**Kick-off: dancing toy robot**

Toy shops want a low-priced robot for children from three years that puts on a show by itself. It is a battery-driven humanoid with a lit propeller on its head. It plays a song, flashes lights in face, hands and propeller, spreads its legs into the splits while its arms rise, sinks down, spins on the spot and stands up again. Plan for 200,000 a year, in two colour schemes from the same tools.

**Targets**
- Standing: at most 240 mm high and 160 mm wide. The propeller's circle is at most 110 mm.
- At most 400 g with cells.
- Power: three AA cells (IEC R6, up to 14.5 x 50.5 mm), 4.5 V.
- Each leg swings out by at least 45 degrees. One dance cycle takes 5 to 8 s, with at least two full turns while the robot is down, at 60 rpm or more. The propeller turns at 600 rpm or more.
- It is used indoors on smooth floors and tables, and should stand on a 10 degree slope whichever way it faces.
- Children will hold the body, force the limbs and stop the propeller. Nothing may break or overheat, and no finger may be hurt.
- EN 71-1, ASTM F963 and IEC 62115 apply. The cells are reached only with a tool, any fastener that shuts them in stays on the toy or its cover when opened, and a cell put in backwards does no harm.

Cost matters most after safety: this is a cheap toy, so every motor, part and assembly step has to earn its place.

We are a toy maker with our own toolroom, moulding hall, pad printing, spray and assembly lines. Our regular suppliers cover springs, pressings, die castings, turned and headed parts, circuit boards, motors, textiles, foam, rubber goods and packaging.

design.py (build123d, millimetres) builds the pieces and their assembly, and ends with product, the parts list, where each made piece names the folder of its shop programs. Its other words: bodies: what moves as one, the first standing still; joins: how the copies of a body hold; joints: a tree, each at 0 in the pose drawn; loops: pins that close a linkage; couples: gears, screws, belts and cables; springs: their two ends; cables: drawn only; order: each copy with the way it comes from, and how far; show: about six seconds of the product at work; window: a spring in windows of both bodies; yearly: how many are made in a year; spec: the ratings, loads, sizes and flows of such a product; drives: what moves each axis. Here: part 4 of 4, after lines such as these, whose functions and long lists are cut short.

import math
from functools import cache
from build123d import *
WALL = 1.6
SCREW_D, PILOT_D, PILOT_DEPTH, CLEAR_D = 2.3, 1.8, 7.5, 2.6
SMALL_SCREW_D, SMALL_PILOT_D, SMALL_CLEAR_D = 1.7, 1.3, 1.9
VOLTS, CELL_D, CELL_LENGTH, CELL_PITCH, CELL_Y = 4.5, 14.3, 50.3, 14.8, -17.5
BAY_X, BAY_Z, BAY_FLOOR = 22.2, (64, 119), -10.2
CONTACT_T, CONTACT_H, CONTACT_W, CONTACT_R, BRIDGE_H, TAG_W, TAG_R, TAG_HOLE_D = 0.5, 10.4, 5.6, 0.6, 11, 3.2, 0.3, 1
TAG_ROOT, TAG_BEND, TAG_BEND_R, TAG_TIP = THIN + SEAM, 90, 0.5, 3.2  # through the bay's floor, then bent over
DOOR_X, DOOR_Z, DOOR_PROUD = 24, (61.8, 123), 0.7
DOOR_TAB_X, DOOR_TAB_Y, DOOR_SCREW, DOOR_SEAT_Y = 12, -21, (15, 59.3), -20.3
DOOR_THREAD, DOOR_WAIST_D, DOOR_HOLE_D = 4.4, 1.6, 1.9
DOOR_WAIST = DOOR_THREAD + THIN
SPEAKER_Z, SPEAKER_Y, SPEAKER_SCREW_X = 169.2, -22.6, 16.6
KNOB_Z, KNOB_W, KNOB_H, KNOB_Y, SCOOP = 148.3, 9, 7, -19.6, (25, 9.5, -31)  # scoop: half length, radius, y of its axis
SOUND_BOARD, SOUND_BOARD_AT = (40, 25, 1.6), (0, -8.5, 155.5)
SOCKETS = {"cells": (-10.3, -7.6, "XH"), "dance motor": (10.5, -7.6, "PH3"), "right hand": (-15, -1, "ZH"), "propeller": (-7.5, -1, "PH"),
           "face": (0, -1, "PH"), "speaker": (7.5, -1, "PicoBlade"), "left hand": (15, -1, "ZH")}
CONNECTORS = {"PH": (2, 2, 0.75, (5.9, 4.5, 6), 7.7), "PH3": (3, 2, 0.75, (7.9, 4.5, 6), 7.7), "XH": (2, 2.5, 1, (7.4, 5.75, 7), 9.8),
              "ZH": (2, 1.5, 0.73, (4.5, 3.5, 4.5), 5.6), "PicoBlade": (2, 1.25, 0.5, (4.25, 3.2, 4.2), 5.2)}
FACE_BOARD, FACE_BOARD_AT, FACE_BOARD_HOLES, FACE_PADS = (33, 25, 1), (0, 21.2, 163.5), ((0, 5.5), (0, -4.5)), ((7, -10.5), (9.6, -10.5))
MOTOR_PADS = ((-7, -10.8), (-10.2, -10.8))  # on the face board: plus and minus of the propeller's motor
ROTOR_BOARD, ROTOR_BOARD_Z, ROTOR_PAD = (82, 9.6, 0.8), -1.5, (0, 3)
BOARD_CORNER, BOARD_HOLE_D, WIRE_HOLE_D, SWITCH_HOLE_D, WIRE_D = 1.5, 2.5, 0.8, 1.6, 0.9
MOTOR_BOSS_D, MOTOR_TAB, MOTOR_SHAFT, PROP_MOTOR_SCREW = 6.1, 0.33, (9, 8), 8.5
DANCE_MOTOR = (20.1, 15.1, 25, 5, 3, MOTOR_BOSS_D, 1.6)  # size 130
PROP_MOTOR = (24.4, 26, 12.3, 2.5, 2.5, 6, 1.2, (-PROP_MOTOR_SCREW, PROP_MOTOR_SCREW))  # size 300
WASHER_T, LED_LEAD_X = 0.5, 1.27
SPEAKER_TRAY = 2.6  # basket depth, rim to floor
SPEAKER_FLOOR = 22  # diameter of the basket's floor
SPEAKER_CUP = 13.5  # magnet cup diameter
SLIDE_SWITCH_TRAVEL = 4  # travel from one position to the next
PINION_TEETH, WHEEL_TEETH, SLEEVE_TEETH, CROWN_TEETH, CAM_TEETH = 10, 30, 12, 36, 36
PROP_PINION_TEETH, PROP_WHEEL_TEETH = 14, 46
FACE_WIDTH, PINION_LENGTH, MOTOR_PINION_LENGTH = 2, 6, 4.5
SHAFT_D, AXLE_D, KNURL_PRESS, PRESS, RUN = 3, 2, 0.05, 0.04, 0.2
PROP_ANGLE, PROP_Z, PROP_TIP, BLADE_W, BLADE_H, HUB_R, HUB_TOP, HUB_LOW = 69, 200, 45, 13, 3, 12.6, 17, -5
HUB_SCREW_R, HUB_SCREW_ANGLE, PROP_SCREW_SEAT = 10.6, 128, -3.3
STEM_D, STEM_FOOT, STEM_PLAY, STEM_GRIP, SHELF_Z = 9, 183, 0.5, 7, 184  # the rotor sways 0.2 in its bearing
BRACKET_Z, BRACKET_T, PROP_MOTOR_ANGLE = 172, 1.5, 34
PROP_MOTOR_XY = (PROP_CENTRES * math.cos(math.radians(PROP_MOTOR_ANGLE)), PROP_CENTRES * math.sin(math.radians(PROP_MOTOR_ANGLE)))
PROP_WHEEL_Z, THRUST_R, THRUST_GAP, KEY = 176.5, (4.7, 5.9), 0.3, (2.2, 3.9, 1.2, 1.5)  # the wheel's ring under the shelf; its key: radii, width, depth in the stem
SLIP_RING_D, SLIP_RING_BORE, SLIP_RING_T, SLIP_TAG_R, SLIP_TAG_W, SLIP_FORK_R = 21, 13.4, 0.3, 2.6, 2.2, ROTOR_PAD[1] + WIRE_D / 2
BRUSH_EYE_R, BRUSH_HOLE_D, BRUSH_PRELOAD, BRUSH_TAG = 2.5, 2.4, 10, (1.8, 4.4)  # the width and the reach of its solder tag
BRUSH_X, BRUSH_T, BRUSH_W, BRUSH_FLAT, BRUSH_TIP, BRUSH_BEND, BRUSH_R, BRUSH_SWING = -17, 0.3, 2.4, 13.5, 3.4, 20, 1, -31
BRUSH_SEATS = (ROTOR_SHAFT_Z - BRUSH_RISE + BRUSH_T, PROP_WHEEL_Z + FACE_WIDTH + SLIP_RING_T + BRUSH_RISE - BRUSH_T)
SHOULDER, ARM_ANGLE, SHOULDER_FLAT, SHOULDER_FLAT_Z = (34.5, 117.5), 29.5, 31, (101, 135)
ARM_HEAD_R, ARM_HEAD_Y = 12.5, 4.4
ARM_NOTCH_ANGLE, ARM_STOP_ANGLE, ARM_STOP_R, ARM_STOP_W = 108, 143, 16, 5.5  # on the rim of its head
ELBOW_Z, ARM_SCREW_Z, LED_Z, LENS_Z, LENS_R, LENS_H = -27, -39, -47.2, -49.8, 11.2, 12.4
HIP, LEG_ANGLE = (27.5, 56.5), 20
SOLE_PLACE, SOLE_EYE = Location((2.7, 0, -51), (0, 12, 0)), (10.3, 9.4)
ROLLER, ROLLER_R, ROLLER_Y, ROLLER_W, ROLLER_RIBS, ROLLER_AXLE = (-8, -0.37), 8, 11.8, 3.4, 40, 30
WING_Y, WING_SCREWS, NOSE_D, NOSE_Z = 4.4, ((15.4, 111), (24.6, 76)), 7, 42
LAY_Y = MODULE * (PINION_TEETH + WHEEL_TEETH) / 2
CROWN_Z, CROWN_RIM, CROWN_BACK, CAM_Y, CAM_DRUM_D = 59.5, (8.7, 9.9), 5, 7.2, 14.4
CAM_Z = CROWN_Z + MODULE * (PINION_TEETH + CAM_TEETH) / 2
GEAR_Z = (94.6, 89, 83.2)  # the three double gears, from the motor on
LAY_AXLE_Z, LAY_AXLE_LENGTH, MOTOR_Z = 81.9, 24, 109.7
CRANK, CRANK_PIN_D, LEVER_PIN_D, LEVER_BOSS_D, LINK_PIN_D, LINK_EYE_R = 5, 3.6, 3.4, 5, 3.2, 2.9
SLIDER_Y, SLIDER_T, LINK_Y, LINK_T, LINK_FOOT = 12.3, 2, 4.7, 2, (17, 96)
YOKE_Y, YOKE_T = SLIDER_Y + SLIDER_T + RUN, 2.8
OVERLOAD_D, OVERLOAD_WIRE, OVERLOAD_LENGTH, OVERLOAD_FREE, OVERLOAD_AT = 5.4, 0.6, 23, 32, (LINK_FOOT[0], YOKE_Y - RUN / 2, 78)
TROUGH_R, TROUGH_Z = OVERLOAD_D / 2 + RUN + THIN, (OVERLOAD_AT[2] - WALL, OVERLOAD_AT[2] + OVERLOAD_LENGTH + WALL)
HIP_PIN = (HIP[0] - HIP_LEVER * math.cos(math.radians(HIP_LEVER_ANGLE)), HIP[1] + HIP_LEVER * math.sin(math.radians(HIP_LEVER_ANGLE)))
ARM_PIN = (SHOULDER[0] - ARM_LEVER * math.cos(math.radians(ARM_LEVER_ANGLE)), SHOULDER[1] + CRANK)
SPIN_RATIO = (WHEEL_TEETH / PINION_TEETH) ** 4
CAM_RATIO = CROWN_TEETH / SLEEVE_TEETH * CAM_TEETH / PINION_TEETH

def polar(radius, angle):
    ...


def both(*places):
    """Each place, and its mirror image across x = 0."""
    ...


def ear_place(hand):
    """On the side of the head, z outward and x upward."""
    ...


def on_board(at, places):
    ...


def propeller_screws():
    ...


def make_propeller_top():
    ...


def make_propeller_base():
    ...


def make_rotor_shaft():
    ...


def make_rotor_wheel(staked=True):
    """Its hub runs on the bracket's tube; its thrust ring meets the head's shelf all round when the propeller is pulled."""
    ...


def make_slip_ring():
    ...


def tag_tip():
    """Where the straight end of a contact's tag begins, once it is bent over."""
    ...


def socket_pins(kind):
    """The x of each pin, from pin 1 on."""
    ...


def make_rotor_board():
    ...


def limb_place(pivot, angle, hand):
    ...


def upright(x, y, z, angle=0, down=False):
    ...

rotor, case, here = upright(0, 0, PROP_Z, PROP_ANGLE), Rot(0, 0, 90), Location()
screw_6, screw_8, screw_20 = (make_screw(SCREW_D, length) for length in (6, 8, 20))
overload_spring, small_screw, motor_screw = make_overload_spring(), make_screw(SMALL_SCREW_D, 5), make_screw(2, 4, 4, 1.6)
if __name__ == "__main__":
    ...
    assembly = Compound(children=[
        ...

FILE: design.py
        upright(BRUSH_X, 0, BRUSH_SEATS[0] - BRUSH_T, down=True) * screw_6,  # Brush screw-1
        upright(BRUSH_X, 0, BRUSH_SEATS[1] + BRUSH_T) * screw_6,  # Brush screw-2
        here * make_rotor_shaft(),  # Rotor shaft-1
        upright(0, 0, 0, PROP_ANGLE) * make_rotor_wheel(),  # Rotor wheel-1
        upright(0, 0, PROP_WHEEL_Z + FACE_WIDTH, PROP_ANGLE) * make_slip_ring(),  # Slip ring-1
        rotor * make_propeller_base(),  # Propeller base-1
        rotor * Pos(0, 0, ROTOR_BOARD_Z) * make_rotor_board(),  # Rotor board-1
        rotor * make_propeller_top(),  # Propeller top-1
        *[rotor * upright(x, y, PROP_SCREW_SEAT, down=True) * small_screw for x, y in propeller_screws()],  # Propeller screw
    ])


# ---------------------------------------------------------------- product

WHITE, BLACK, BLUE, GREEN, NATURAL = "white plastic", "black plastic", "#3b8ae0 plastic", "#8fd62a plastic", "#f1eee2 plastic"
MADE = {
    ("ABS", WHITE): ("Head front", "Head rear", "Torso front", "Torso rear", "Battery door", "Right arm front", "Left arm front", "Arm rear", "Right leg front",
                     "Right leg rear", "Left leg front", "Left leg rear", "Gearbox left", "Gearbox right"),
    ("ABS", BLACK): ("Pelvis front", "Pelvis rear", "Shoulder cap front", "Shoulder cap rear", "Hip piece", "Knee pad", "Right toe", "Right heel", "Left toe", "Left heel", "Pedestal",
                     "Face mask"),
    ("ABS", BLUE): ("Ear ring", "Switch knob", "Back wheel", "Chest disc", "Belly plate"),
    ("ABS", GREEN): ("Ear dome", "Collar", "Chest ring"),
    ("PC", "clear #14161c"): ("Visor",),
    ("PC", "clear #1e9be0"): ("Propeller top", "Propeller base"),
    ("PS", "clear"): ("Hand lens",),
    ("acetal (POM)", NATURAL): ("Motor pinion", "Double gear", "Clutch wheel", "Clutch disc", "Crown gear", "Crank wheel", "Yoke", "Slider", "Arm link", "Propeller pinion", "Rotor wheel",
                               "Motor bracket"),
    ("acetal (POM)", BLACK): ("Roller",),
    ("rubber NBR", "black rubber"): ("Grip ring",),
    ("cold-heading steel C10C", "nickel"): ("Spin shaft", "Rotor shaft"),
    ("brass C260", "nickel"): ("Bridge contact", "End contact"),
    ("spring steel", "nickel"): ("Cell spring",),
    ("spring steel", "steel"): ("Clutch spring", "Overload spring"),
    ("brass C260", "brass"): ("Slip ring",),
    ("phosphor bronze", "bronze"): ("Brush",),
    ("FR4", "green plastic"): ("Sound board", "Rotor board"),
    ("FR4", WHITE): ("Face board",)}
TAPPING = {6: ("Pelvis screw", "Face board screw", "Speaker screw", "Brush screw"), 8: ("Wing screw", "Hip screw", "Arm screw", "Leg screw", "Head screw", "Sound board screw"),
           20: ("Gearbox screw", "Shoulder screw")}
DANCE_MOTOR_NAME, PROP_MOTOR_NAME = "small brushed DC motor 130, 6 V, 12500 rpm, knurled shaft", "small brushed DC motor 300, 6 V, 5000 rpm, knurled shaft"
SWITCH_NAME, SPEAKER_NAME = "slide switch SPDT 2 A, 12.7 x 6.9, 4 mm travel, lever 4", "small loudspeaker 28 x 5, 32 ohm, 0.25 W"
SPEAKER = [f"Speaker {part}-1" for part in ("basket", "cone", "gasket", "terminals")]
SOCKET_COPIES, PLUG_COPIES = ([f"{part}{name}" for name in ("-1", "-2", " PH3-1", " XH-1", " ZH-1", " ZH-2", " PicoBlade-1")] for part in ("Socket", "Plug"))
X, Y, Z = ([1, 0, 0], [0, 1, 0], [0, 0, 1])
LEFT, BEHIND, BELOW = ([-1, 0, 0], [0, -1, 0], [0, 0, -1])
SIDES = ((1, "Right", 1), (-1, "Left", 2))  # hand, name, number of its copies


def bought(name, finish, material, grams, **more):
    return {"bought": name, "finish": finish, "material": material, "grams": grams, **more}


def copies(name, *numbers):
    return [f"{name}-{n}" for n in numbers]


def put(names, way=None, travel=30, **more):
    return {"put": [names] if isinstance(names, str) else names, **({"from": list(way), "travel": travel} if way else {}), **more}


def group(name, *steps):
    return {"group": name, "steps": list(steps)}


def hinge(name, on, at, axis, **more):
    return {"name": name, "type": "hinge", "on": on, "moves": name, "at": list(at), "axis": list(axis), **more}


def meshes(follows, drive, ratio, follower, driver, **more):
    return {"follows": follows, "drive": drive, "ratio": ratio, "between": [follower, driver], **more}


def on_limb(pivot, angle, hand, x, y, z):
    """A point of the right limb, on the limb of that hand."""
    return list((limb_place(pivot, angle, hand) * Pos(hand * x, y, z)).position)


def along_limb(angle, hand, x, z):
    return on_limb((0, 0), angle, hand, x, 0, z)


ROLLER_AT = (SOLE_PLACE * Pos(ROLLER[0], 0, ROLLER[1])).position
STAGE = WHEEL_TEETH / PINION_TEETH
OVERLOAD_RANGE, HIP_RANGE, SHOULDER_RANGE = [-1.3, 10.8], [-8, 54], [-7, 63]  # forced to their stops; the crank alone gives 0 to 50 and 0 to 57
DANCE_RPM = 8300  # of the motor at 4.5 V, running light

pieces = {name: {"folder": name.lower().replace(" ", "_"), "material": material, "finish": finish} for (material, finish), names in MADE.items() for name in names}
pieces |= {name: {"bought": f"TAPPING {SCREW_D}x{length}"} for length, names in TAPPING.items() for name in names}
pieces |= {
    "Propeller screw": {"bought": f"TAPPING {SMALL_SCREW_D}x5"}, "Speaker washer": {"bought": "ISO7089 M3"},
    "Door screw": bought("captive tapping screw 2.3 x 10, waisted, blunt", "nickel", "steel", 0.38,
                         threads=[{"male": True, "d": SCREW_D, "pitch": -0.8, "from": [0, 0, -DOOR_WAIST], "to": [0, 0, -DOOR_WAIST - DOOR_THREAD]}]),
    "Motor screw": {"bought": "ISO7045 M2x4"},  # with a locking patch
    "Lay axle": {"bought": f"ISO2338 {AXLE_D}x{LAY_AXLE_LENGTH}"}, "Roller axle": {"bought": f"ISO2338 {AXLE_D}x{ROLLER_AXLE}"},
    "Cell": {"bought": "CELL AA"}, "Hand LED": {"bought": "LED 3"},
    "Dance motor": bought(DANCE_MOTOR_NAME, "zinc steel", "steel", 16.6), "Dance motor shaft": bought(DANCE_MOTOR_NAME, "steel", "steel", 0.27),
    "Propeller motor": bought(PROP_MOTOR_NAME, "zinc steel", "steel", 21.6, threads=[{"male": False, "d": 2, "pitch": 0.4, "from": [x, 0, 0], "to": [x, 0, -3]} for x in PROP_MOTOR[-1]]),
    "Propeller motor shaft": bought(PROP_MOTOR_NAME, "steel", "steel", 0.24),
    "Speaker basket": bought(SPEAKER_NAME, "zinc steel", "zinc steel", 5.2), "Speaker cone": bought(SPEAKER_NAME, "black", "paper or polyester film", 0.16, flexible=True),
    "Speaker gasket": bought(SPEAKER_NAME, "grey", "grey board", 0.08), "Speaker terminals": bought(SPEAKER_NAME, "green", "epoxy board with solder pads", 0.03),
    "Switch": bought(SWITCH_NAME, "zinc steel", "steel", 1.54), "Switch lever": bought(SWITCH_NAME, BLACK, "pom", 0.3),
    "Socket": bought("JST PH socket B2B-PH-K, 2 ways, 2 A", NATURAL, "PA6", 0.12), "Plug": bought("JST PH plug PHR-2, 2 ways, 2 A", NATURAL, "PA6", 0.1),
    "Socket PH3": bought("JST PH socket B3B-PH-K, 3 ways, 2 A", NATURAL, "PA6", 0.17), "Plug PH3": bought("JST PH plug PHR-3, 3 ways, 2 A", NATURAL, "PA6", 0.13),
    "Socket XH": bought("JST XH socket B2B-XH-A, 2 ways, 3 A", NATURAL, "PA6", 0.22), "Plug XH": bought("JST XH plug XHP-2, 2 ways, 3 A", NATURAL, "PA6", 0.2),
    "Socket ZH": bought("JST ZH socket B2B-ZR, 2 ways, 1 A", NATURAL, "PA6", 0.07), "Plug ZH": bought("JST ZH plug ZHR-2, 2 ways, 1 A", NATURAL, "PA6", 0.04),
    "Socket PicoBlade": bought("Molex PicoBlade socket 53047-0210, 2 ways, 1 A", NATURAL, "PA6", 0.05),
    "Plug PicoBlade": bought("Molex PicoBlade plug 51021-0200, 2 ways, 1 A", NATURAL, "PA6", 0.03)}
pieces["Brush"]["flexible"] = True
for staked in ("Chest ring", "Belly plate", "Back wheel", "Rotor wheel", "Bridge contact", "End contact"):
    pieces[staked]["set"] = True

bodies = {
    "pedestal": ["Pedestal-1", "Grip ring-1", "Spin shaft-1", "Clutch disc-1", "Clutch spring-1", "Clutch wheel-1"],
    "body": SPEAKER + SOCKET_COPIES + PLUG_COPIES + [f"{name}-{n + 1}" for name, count in (
        ("Gearbox left", 1), ("Gearbox right", 1), ("Gearbox screw", 3), ("Wing screw", 4), ("Dance motor", 1), ("Lay axle", 1), ("Torso front", 1), ("Torso rear", 1),
        ("Pelvis front", 1), ("Pelvis rear", 1), ("Pelvis screw", 4), ("Hip screw", 2), ("Chest ring", 1), ("Chest disc", 1), ("Belly plate", 1), ("Collar", 1),
        ("Shoulder cap front", 2), ("Shoulder cap rear", 2), ("Shoulder screw", 2), ("Battery door", 1), ("Back wheel", 1), ("Door screw", 1), ("Bridge contact", 2),
        ("End contact", 2), ("Cell spring", 3), ("Cell", 3), ("Head front", 1), ("Head rear", 1), ("Head screw", 4), ("Visor", 1), ("Ear ring", 2), ("Ear dome", 2),
        ("Face mask", 1), ("Face board", 1), ("Face board screw", 2), ("Speaker washer", 2), ("Speaker screw", 2), ("Sound board", 1), ("Sound board screw", 2),
        ("Switch", 1), ("Motor bracket", 1), ("Propeller motor", 1), ("Motor screw", 2), ("Brush", 2), ("Brush screw", 2)) for n in range(count)],
    "dance rotor": ["Dance motor shaft-1", "Motor pinion-1"], "first gear": ["Double gear-1"], "second gear": ["Double gear-2"], "third gear": ["Double gear-3"],
    "crown": ["Crown gear-1"], "crank": ["Crank wheel-1"], "yoke": ["Yoke-1", *copies("Overload spring", 1, 2)], "slider": ["Slider-1"],
    "switch": ["Switch lever-1", "Switch knob-1"],
    "propeller rotor": ["Propeller motor shaft-1", "Propeller pinion-1"],
    "propeller": ["Propeller base-1", "Propeller top-1", "Rotor board-1", "Rotor shaft-1", "Rotor wheel-1", "Slip ring-1", *copies("Propeller screw", 1, 2, 3, 4)]}
joints = [
    {**hinge("spin", "pedestal", (0, 0, NOSE_Z), Z), "moves": "body"},
    hinge("dance rotor", "body", (0, 0, MOTOR_Z), Z),
    *(hinge(name, "body", (0, y, z + PINION_LENGTH), Z) for name, y, z in zip(("first gear", "second gear", "third gear"), (LAY_Y, 0, LAY_Y), GEAR_Z)),
    hinge("crown", "body", (0, CAM_Y, CROWN_Z), Y), hinge("crank", "body", (0, CAM_Y, CAM_Z), Y),
    {"name": "yoke", "type": "slide", "on": "body", "moves": "yoke", "at": [0, YOKE_Y + YOKE_T / 2, TROUGH_Z[0]], "axis": BELOW, "range": [0, 2 * CRANK]},
    {"name": "overload", "type": "slide", "on": "yoke", "moves": "slider", "at": [0, OVERLOAD_AT[1], TROUGH_Z[0]], "axis": BELOW, "range": OVERLOAD_RANGE,
     "holds_by": ["Overload spring-1", "Slider-1"], "lifted": True},  # legs that are pressed together raise the robot; the range is that with the crank at the top, and shifts with the yoke
    hinge("propeller", "body", (0, 0, STEM_FOOT), Z), hinge("propeller rotor", "body", (*PROP_MOTOR_XY, BRACKET_Z), Z),
    {"name": "switch", "type": "slide", "on": "body", "moves": "switch", "at": [0, KNOB_Y, KNOB_Z], "axis": X, "range": [0, SLIDE_SWITCH_TRAVEL], "holds_by": ["Switch-1", "Switch lever-1"]}]
loops = [{"between": ["yoke", "crank"], "type": "slot", "at": [0, YOKE_Y + YOKE_T / 2, CAM_Z + CRANK], "axis": Y, "along": X}]
joins = [
    *(["Spin shaft-1", name, "press"] for name in ("Pedestal-1", "Clutch disc-1")), ["Grip ring-1", "Pedestal-1", "glue"],
    ["Motor pinion-1", "Dance motor shaft-1", "press"], ["Propeller pinion-1", "Propeller motor shaft-1", "press"],
    ["Motor bracket-1", "Head front-1", "press"], *([name, "Rotor shaft-1", "press"] for name in ("Propeller base-1", "Rotor wheel-1")),
    ["Rotor wheel-1", "Slip ring-1", "stake"], ["Rotor board-1", "Rotor shaft-1", "solder"],
    ["Chest ring-1", "Torso front-1", "stake"], ["Belly plate-1", "Torso front-1", "stake"], ["Back wheel-1", "Battery door-1", "stake"],
    ["Chest disc-1", "Torso front-1", "glue"], ["Collar-1", "Torso rear-1", "glue"], ["Visor-1", "Head front-1", "glue"], ["Battery door-1", "Torso rear-1", "snap"],
    ["Cell spring-1", "Bridge contact-2", "solder"], ["Cell spring-2", "Bridge contact-1", "solder"], ["Cell spring-3", "End contact-2", "solder"],
    *([f"{kind} contact-{n}", "Torso rear-1", "stake"] for kind in ("Bridge", "End") for n in (1, 2)),  # their tags are bent over
    ["Switch-1", "Sound board-1", "solder"], ["Switch knob-1", "Switch lever-1", "press"],
    *(join for fixed, free in zip(SOCKET_COPIES, PLUG_COPIES) for join in ([fixed, "Sound board-1", "solder"], [free, fixed, "press"]))]  # a friction latch
limb_steps = []
for hand, Side, n in SIDES:
    side, lifts, rollers, screws = Side.lower(), [0, -hand, 0], copies("Roller", 2 * n - 1, 2 * n), copies("Leg screw", 3 * n - 2, 3 * n - 1, 3 * n)
    under_sole = along_limb(LEG_ANGLE - SOLE_PLACE.orientation.Y, hand, 0, -1)
    bodies |= {f"{side} arm": [f"{Side} arm front-1", f"Arm rear-{n}", f"Hand lens-{n}", f"Hand LED-{n}", f"Arm screw-{n}"], f"{side} link": [f"Arm link-{n}"],
               f"{side} leg": [*(f"{Side} {name}-1" for name in ("leg front", "leg rear", "toe", "heel")), *(f"{name}-{n}" for name in ("Hip piece", "Knee pad", "Roller axle")), *screws],
               f"{side} toe roller": rollers[:1], f"{side} heel roller": rollers[1:]}
    joints += [{**hinge(f"{side} shoulder", "body", (hand * SHOULDER[0], 0, SHOULDER[1]), lifts, range=SHOULDER_RANGE), "moves": f"{side} arm"},
               {**hinge(f"{side} hip", "body", (hand * HIP[0], 0, HIP[1]), lifts, range=HIP_RANGE), "moves": f"{side} leg"},
               hinge(f"{side} link", "slider", (hand * LINK_FOOT[0], LINK_Y + LINK_T / 2, LINK_FOOT[1]), lifts),
               *(hinge(f"{side} {end} roller", f"{side} leg", on_limb(HIP, LEG_ANGLE, hand, ROLLER_AT.X, way * (ROLLER_Y + ROLLER_W / 2), ROLLER_AT.Z), Y) for end, way in (("toe", 1), ("heel", -1)))]
    loops += [{"between": ["slider", f"{side} leg"], "type": "slot", "at": [hand * HIP_PIN[0], SLIDER_Y + SLIDER_T / 2, HIP_PIN[1]], "axis": Y, "along": X},
              {"between": [f"{side} link", f"{side} arm"], "at": [hand * ARM_PIN[0], LINK_Y + LINK_T / 2, ARM_PIN[1]], "axis": Y}]
    joins += [[f"Ear dome-{n}", f"Ear ring-{n}", "glue"], [f"Knee pad-{n}", f"{Side} leg front-1", "glue"], [f"Hand LED-{n}", f"{Side} arm front-1", "glue"]]
    limb_steps += [
        group(f"{side} arm", put(f"{Side} arm front-1"), put([f"Hand lens-{n}", f"Hand LED-{n}"], BEHIND), put(f"Arm rear-{n}", BEHIND), put(f"Arm screw-{n}", BEHIND)),
        group(f"{side} sole", put(f"{Side} toe-1"), put(rollers[0], under_sole), put(f"Roller axle-{n}", BEHIND),
              group(f"{side} heel", put(f"{Side} heel-1"), put(rollers[1], under_sole)), put(f"@{side} heel", BEHIND, 40)),
        group(f"{side} leg", put(f"{Side} leg front-1"), put(f"Knee pad-{n}", Y), put(f"Hip piece-{n}", BEHIND), put(f"@{side} sole", BEHIND, 50),
              put(f"{Side} leg rear-1", BEHIND, 40), put(screws, BEHIND)),
        group(f"{side} ear", put(f"Ear ring-{n}"), put(f"Ear dome-{n}", (ear_place(hand) * Pos(0, 0, 1)).position - ear_place(hand).position))]

order = [
    *limb_steps,
    group("spin shaft", put("Spin shaft-1"), put("Pedestal-1", BELOW), put("Grip ring-1", BELOW),  # pressed on against the shaft's flange
          put("Clutch spring-1", Z, 45), put("Clutch wheel-1", Z, 40), put("Clutch disc-1", Z), put("Double gear-2", Z)),
    group("linkage", put("Slider-1"), put("Yoke-1", Z), put(copies("Overload spring", 1, 2), Y, 10)),
    group("lay shaft", put("Lay axle-1"), put("Double gear-3", BELOW), put("Double gear-1", Z)),
    group("dance motor", put(["Dance motor-1", "Dance motor shaft-1"]), put("Motor pinion-1", BELOW)),
    group("gear train", put("@spin shaft"), put("@lay shaft", Y), put("@dance motor", Z), put("Crown gear-1", Y), put("Crank wheel-1", Y)),  # meshed on a jig
    group("gearbox", put("Gearbox right-1"), put("@gear train", LEFT), put("Gearbox left-1", LEFT), put(copies("Gearbox screw", 1, 2, 3), LEFT)),
    group("back", put("Torso rear-1"), put("Pelvis rear-1", BELOW, 45), put(copies("Pelvis screw", 3, 4), Y),
          *(step for plate, spring, way in (("Bridge contact-1", "Cell spring-2", Z), ("Bridge contact-2", "Cell spring-1", BELOW), ("End contact-2", "Cell spring-3", BELOW))
            for step in (group(plate, put(plate), put(spring, way, 10)), put(f"@{plate}", BEHIND))), put("End contact-1", BEHIND)),
    group("door", put("Battery door-1"), put("Back wheel-1", BEHIND)),
    group("propeller motor", put(["Propeller motor-1", "Propeller motor shaft-1"])),
    group("rotor wheel", put("Rotor wheel-1"), put("Slip ring-1", Z)),
    group("rotor", put("Rotor shaft-1"), put("Propeller base-1", Z), put("Rotor board-1", Z),  # the board comes with its wire, which is threaded down the stem
          put("Propeller top-1", Z), put(copies("Propeller screw", 1, 2, 3, 4), BELOW, 10),
          put("@rotor wheel", BELOW)),  # the key brings the tag's fork over the wire's end, which is then soldered from below
    group("propeller drive", put("Motor bracket-1"), put("@propeller motor", BELOW), put(copies("Motor screw", 1, 2), Z), put("Propeller pinion-1", Z), put("@rotor", Z),
          put("Brush-1", BELOW), put("Brush screw-1", BELOW), put("Brush-2", Z, 8), put("Brush screw-2", Z, 10)),
    group("face", put("Head front-1"), put("Face mask-1", Y), put("Visor-1", Y), put("Face board-1", BEHIND), put(copies("Face board screw", 1, 2), BEHIND), put("@propeller drive", BEHIND, 60)),  # the face board's two wires are then soldered to the motor
    group("sound board", put("Sound board-1"), put(SOCKET_COPIES, Y, 10), put(["Switch-1", "Switch lever-1"], BEHIND, 10), put("Switch knob-1", BEHIND, 10)),
    group("back of the head", put("Head rear-1"), put(SPEAKER, Y), put(copies("Speaker washer", 1, 2), Y), put(copies("Speaker screw", 1, 2), Y), put("@sound board", Y, 40),
          put(copies("Sound board screw", 1, 2), Y), put(PLUG_COPIES, Y)),
    put("Torso front-1"), put("Chest ring-1", Y), put("Belly plate-1", Y), put("Chest disc-1", Y), put("Pelvis front-1", BELOW, 45), put(copies("Pelvis screw", 1, 2), BEHIND),
    put("@linkage", BEHIND), put(copies("Arm link", 1, 2), BEHIND),
    put("@gearbox", BEHIND, 40), put(copies("Wing screw", 1, 2, 3, 4), BEHIND),
    *(put(f"@{side} {limb}", BEHIND, 60) for limb in ("leg", "arm") for side in ("right", "left")),
    put("@back", BEHIND, 40), put(copies("Hip screw", 1, 2), BEHIND), put(copies("Shoulder cap front", 1, 2), Y), put(copies("Shoulder cap rear", 1, 2), BEHIND),
    put(copies("Shoulder screw", 1, 2), BEHIND), put("Collar-1", BEHIND),
    put("@face", Y, 80), put("@right ear", BEHIND), put("@left ear", BEHIND),
    put("@back of the head", BEHIND, 50),  # it is plugged in while it lies beside the open head; the leads' loops fold into the chin as it closes
    put(copies("Head screw", 1, 2, 3, 4), BEHIND, 40),
    put(copies("Cell", 1, 2, 3), BEHIND),
    put("@door", path=[[0, -1, -3], [0, -30, 0]], turn={"at": [0, DOOR_TAB_Y - 2, DOOR_Z[1]], "axis": X, "angle": -20}), put("Door screw-1", BEHIND)]


def plug_end(socket, pole):
    """Where a wire leaves its plug: plus at the first pin, minus at the last."""
    u, v, kind = SOCKETS[socket]
    (x, z), = on_board(SOUND_BOARD_AT, [(u + pole * socket_pins(kind)[0], v)])
    return x, SOUND_BOARD_AT[1] + SOUND_BOARD[2] + CONNECTORS[kind][4], z


def wire(pole, *points, socket=None):
    """A plus (1) or minus (-1) wire through points of the body, out of a plug if a socket is named; a point of another body is (its name, the point)."""
    plug = [plug_end(socket, pole)] if socket else []
    named = [point if isinstance(point[0], str) else ("body", point) for point in (*plug, *points)]
    steps = [(Vector(*b[1]) - Vector(*a[1])).normalized() for a, b in zip(named, named[1:])]
    ways = [Vector(*Y) if plug else steps[0], *(a + b for a, b in zip(steps, steps[1:])), steps[-1]]
    return {"d": WIRE_D, "finish": COLOURS[pole], "through": [[name, list(at), list(way.normalized())] for (name, at), way in zip(named, ways)]}


def lap(way, socket, pole):
    """A lead's service loop: once round the chin, from the side that way names, on a level of its own."""
    x, (back, front), z = LAP_X, LAP_Y, LAP_Z[socket] + pole * WIRE_D / 2
    r = (front - back) / 2
    return [(way * u, y, z) for u, y in ((x - 1, back + r), (x - r, front), (0, front), (r - x, front), (-x, back + r), (r - x, back), (0, back))]


def lead(socket, pole, way, *points, turn=7):
    return wire(pole, *lap(way, socket, pole)[:turn], *points, socket=socket)


def hand_wire(hand, side, pole):
    notch = polar(ARM_HEAD_R - WALL / 2, ARM_NOTCH_ANGLE - 3.5 * pole)
    in_arm = [(notch[0], 1, notch[1]), (pole * 0.7 - 6.5, 1, 2.5), (pole * 0.8 - 5.4, 1, -5), (pole * 2.5 - 2, 1, -13), (pole * 4.5, 1, -28), (pole * 6, 0.5, ARM_SCREW_Z + 1), (pole * 4.6, 0, LED_Z + 4.5), (pole * LED_LEAD_X, 0, LED_Z + 2.5)]
    in_body = [(hand * 9.5, 4.6 + pole * 0.6, 146.5), (hand * 13.2, 3 + pole * 0.6, 140), (hand * 13.6, pole * 0.6 + 1, 130.5)]
    return lead(f"{side} hand", pole, hand, *in_body, *((f"{side} arm", on_limb(SHOULDER, ARM_ANGLE, hand, *point)) for point in in_arm))


COLOURS = {1: "red plastic", -1: "black plastic"}
LAP_X, LAP_Y = 17, (4.5, 16.5)  # under the propeller's motor, gears and brushes, and behind the face board
LAP_Z = {"dance motor": 144.8, "cells": 146.8, "left hand": 148.8, "right hand": 150.8, "face": 152.8, "propeller": 154.8}
TAG_HOLE = (tag_tip() * Pos(0, -TAG_TIP / 2, CONTACT_T / 2)).position
TAG_Y, DANCE_TAB = BAY_FLOOR - TAG_HOLE.Y, (DANCE_MOTOR[0] * MOTOR_TAB, MOTOR_Z + DANCE_MOTOR[2] + DANCE_MOTOR[4])
PROP_TABS = {pole: (*(c + d for c, d in zip(PROP_MOTOR_XY, polar(pole * PROP_MOTOR[0] * MOTOR_TAB, PROP_MOTOR_ANGLE + 90))), BRACKET_Z - PROP_MOTOR[2] - PROP_MOTOR[4]) for pole in (1, -1)}

MOTOR_FEEDS = {pole: (x, FACE_BOARD_AT[1], z) for pole, (x, z) in zip((1, -1), on_board(FACE_BOARD_AT, MOTOR_PADS))}
RING_TAG = polar(BRUSH_TAG[1] - 0.3, BRUSH_SWING - 90)
VOICE_PAD = (SPEAKER_CUP * 0.1, SPEAKER_Y + SPEAKER_TRAY + 1.3, SPEAKER_Z - (SPEAKER_FLOOR + SPEAKER_CUP) / 4)

# One rail: three AA cells, 4.5 V, 0.5 A running and 1.1 A with both motors stalled, through Q3, which blocks a reversed supply, a resettable fuse and the slide switch, which cuts everything.
# A single cell that lies the wrong way round stops on the ribs of its plus contact, and leaves the circuit open.
# Dance motor (0.75 A stalled): transistor Q1, socket "dance motor". Rotor board, through the brushes: the switched rail, socket "propeller".
# Propeller motor: two wires from the face board, whose limiter holds it to 0.15 A when a hand or the floor blocks the blade.
# Speaker: the voice chip, through transistor Q2, socket "speaker". Face board: the switched rail, socket "face". Hand LEDs: an output of the chip and a socket each.
# The cells plug into a JST XH socket, the dance motor into the outer ways of a three-way PH, propeller and face into two-way PH, the hands into ZH and the speaker into a PicoBlade.
# All wires are 28 AWG; none enters the pedestal. The glue on each hand LED also grips its wires.
# Each lead to the torso or the face has a service loop, which lets the back of the head lie 60 off while it is plugged in
# The hand wires are cut for the raised arm, and their 7 mm of slack lie in the chest
cables = [
    lead("cells", 1, 1, (-13.8, 3.5, 144), (-13, -1.5, 139), (-13.8, -5, 132), (-15.6, -5, 118), (-15.2, -6, 74), (-CELL_PITCH, TAG_Y + 0.6, BAY_Z[0] + TAG_HOLE.Z), turn=5),
    lead("cells", -1, 1, (8.5, 4, 143), (12.2, 0.6, 138), (13.4, -3, 133), (CELL_PITCH, TAG_Y + 2, 124), (CELL_PITCH, TAG_Y + 0.6, BAY_Z[1] - TAG_HOLE.Z)),
    lead("dance motor", 1, -1, (7.6, 1.6, 141.8), (DANCE_TAB[0], 0, DANCE_TAB[1]), turn=6),
    lead("dance motor", -1, -1, (-5, 2.5, 142), (-DANCE_TAB[0], 0, DANCE_TAB[1])),
    lead("propeller", 1, -1, (-12, 6, 157), (-19, 6, 162), (-22.5, 1, 168.5), (-21.5, -8, 170.5), (-19, -12, 175.5), (-18.3, -9, 179.6), (BRUSH_X + RING_TAG[0], RING_TAG[1], BRUSH_SEATS[1])),
    lead("propeller", -1, -1, (-12, 7.5, 159), (BRUSH_X, BRUSH_TAG[1] - 0.3, BRUSH_SEATS[0] - BRUSH_T)),
    *(lead("face", pole, -1, (x + 1, 10, z), (x, 17, z), (x, FACE_BOARD_AT[1], z)) for pole, (x, z) in zip((1, -1), on_board(FACE_BOARD_AT, FACE_PADS))),
    *(hand_wire(hand, Side.lower(), pole) for hand, Side, n in SIDES for pole in (1, -1)),
    wire(1, MOTOR_FEEDS[1], (7, 17, 153.7), PROP_TABS[1]),
    wire(-1, MOTOR_FEEDS[-1], (10.8, 17.5, 153.6), (15, 12, 156.4), (16.5, 7, 156.6), PROP_TABS[-1]),
    wire(1, *(("propeller", (*polar(ROTOR_PAD[1], PROP_ANGLE + 90), z)) for z in (PROP_WHEEL_Z + FACE_WIDTH + SLIP_RING_T, STEM_FOOT, PROP_Z + ROTOR_BOARD_Z))),
    *(wire(pole, (pole - 10, 6.5 + pole * 0.6, 153.5), (-16, 7 + pole * 0.6, 152), (-21.5, 2, 152 + pole * 0.6), (-22.5, -6, 153 + pole * 0.6), (-17, -12.5, 156 + pole * 0.6),
           (pole * VOICE_PAD[0] - 5, -14, VOICE_PAD[2] + pole * 0.6), (pole * VOICE_PAD[0], *VOICE_PAD[1:]), socket="speaker") for pole in (1, -1))]

product = {
    "name": "Dancing and spinning toy robot", "yearly": 200000, "pieces": pieces, "bodies": bodies, "joins": joins, "joints": joints, "loops": loops, "cables": cables, "order": order,
    "couples": [meshes("third gear", "spin", STAGE, "Double gear-3", "Clutch wheel-1"), meshes("second gear", "third gear", -STAGE, "Double gear-2", "Double gear-3"),
                meshes("first gear", "second gear", -STAGE, "Double gear-1", "Double gear-2"), meshes("dance rotor", "first gear", -STAGE, "Motor pinion-1", "Double gear-1"),
                meshes("crown", "spin", SLEEVE_TEETH / CROWN_TEETH, "Crown gear-1", "Clutch wheel-1"), meshes("crank", "crown", -PINION_TEETH / CAM_TEETH, "Crank wheel-1", "Crown gear-1"),
                meshes("propeller rotor", "propeller", -PROP_WHEEL_TEETH / PROP_PINION_TEETH, "Propeller pinion-1", "Rotor wheel-1")],
    "springs": [{"copy": f"Overload spring-{n}", "from": ["yoke", [x, y, z + OVERLOAD_LENGTH]], "to": ["slider", [x, y, z]], "window": True} for n, (x, y, z) in enumerate(both(OVERLOAD_AT), 1)],
    "drives": [{"joint": "spin", "by": ["Dance motor-1", "Dance motor shaft-1"], "rated": 0.037, "peak": 0.04, "speed": round(6 * DANCE_RPM / SPIN_RATIO)},  # the clutch slips at the peak
               {"joint": "propeller", "by": ["Propeller motor-1", "Propeller motor shaft-1"], "rated": 0.0018, "peak": 0.004, "speed": 6000}],  # the peak is that of the limited current
    "show": [{"move": {"switch": SLIDE_SWITCH_TRAVEL}, "seconds": 0.4}, {"light": True, "seconds": 0.3},
             {"move": {"spin": 360 * CAM_RATIO, "propeller": 7200, "overload": 0}, "seconds": 6.3, "steady": True}],
    "spec": {"size": [142, None, 217], "grams": 350, "volts": VOLTS}}
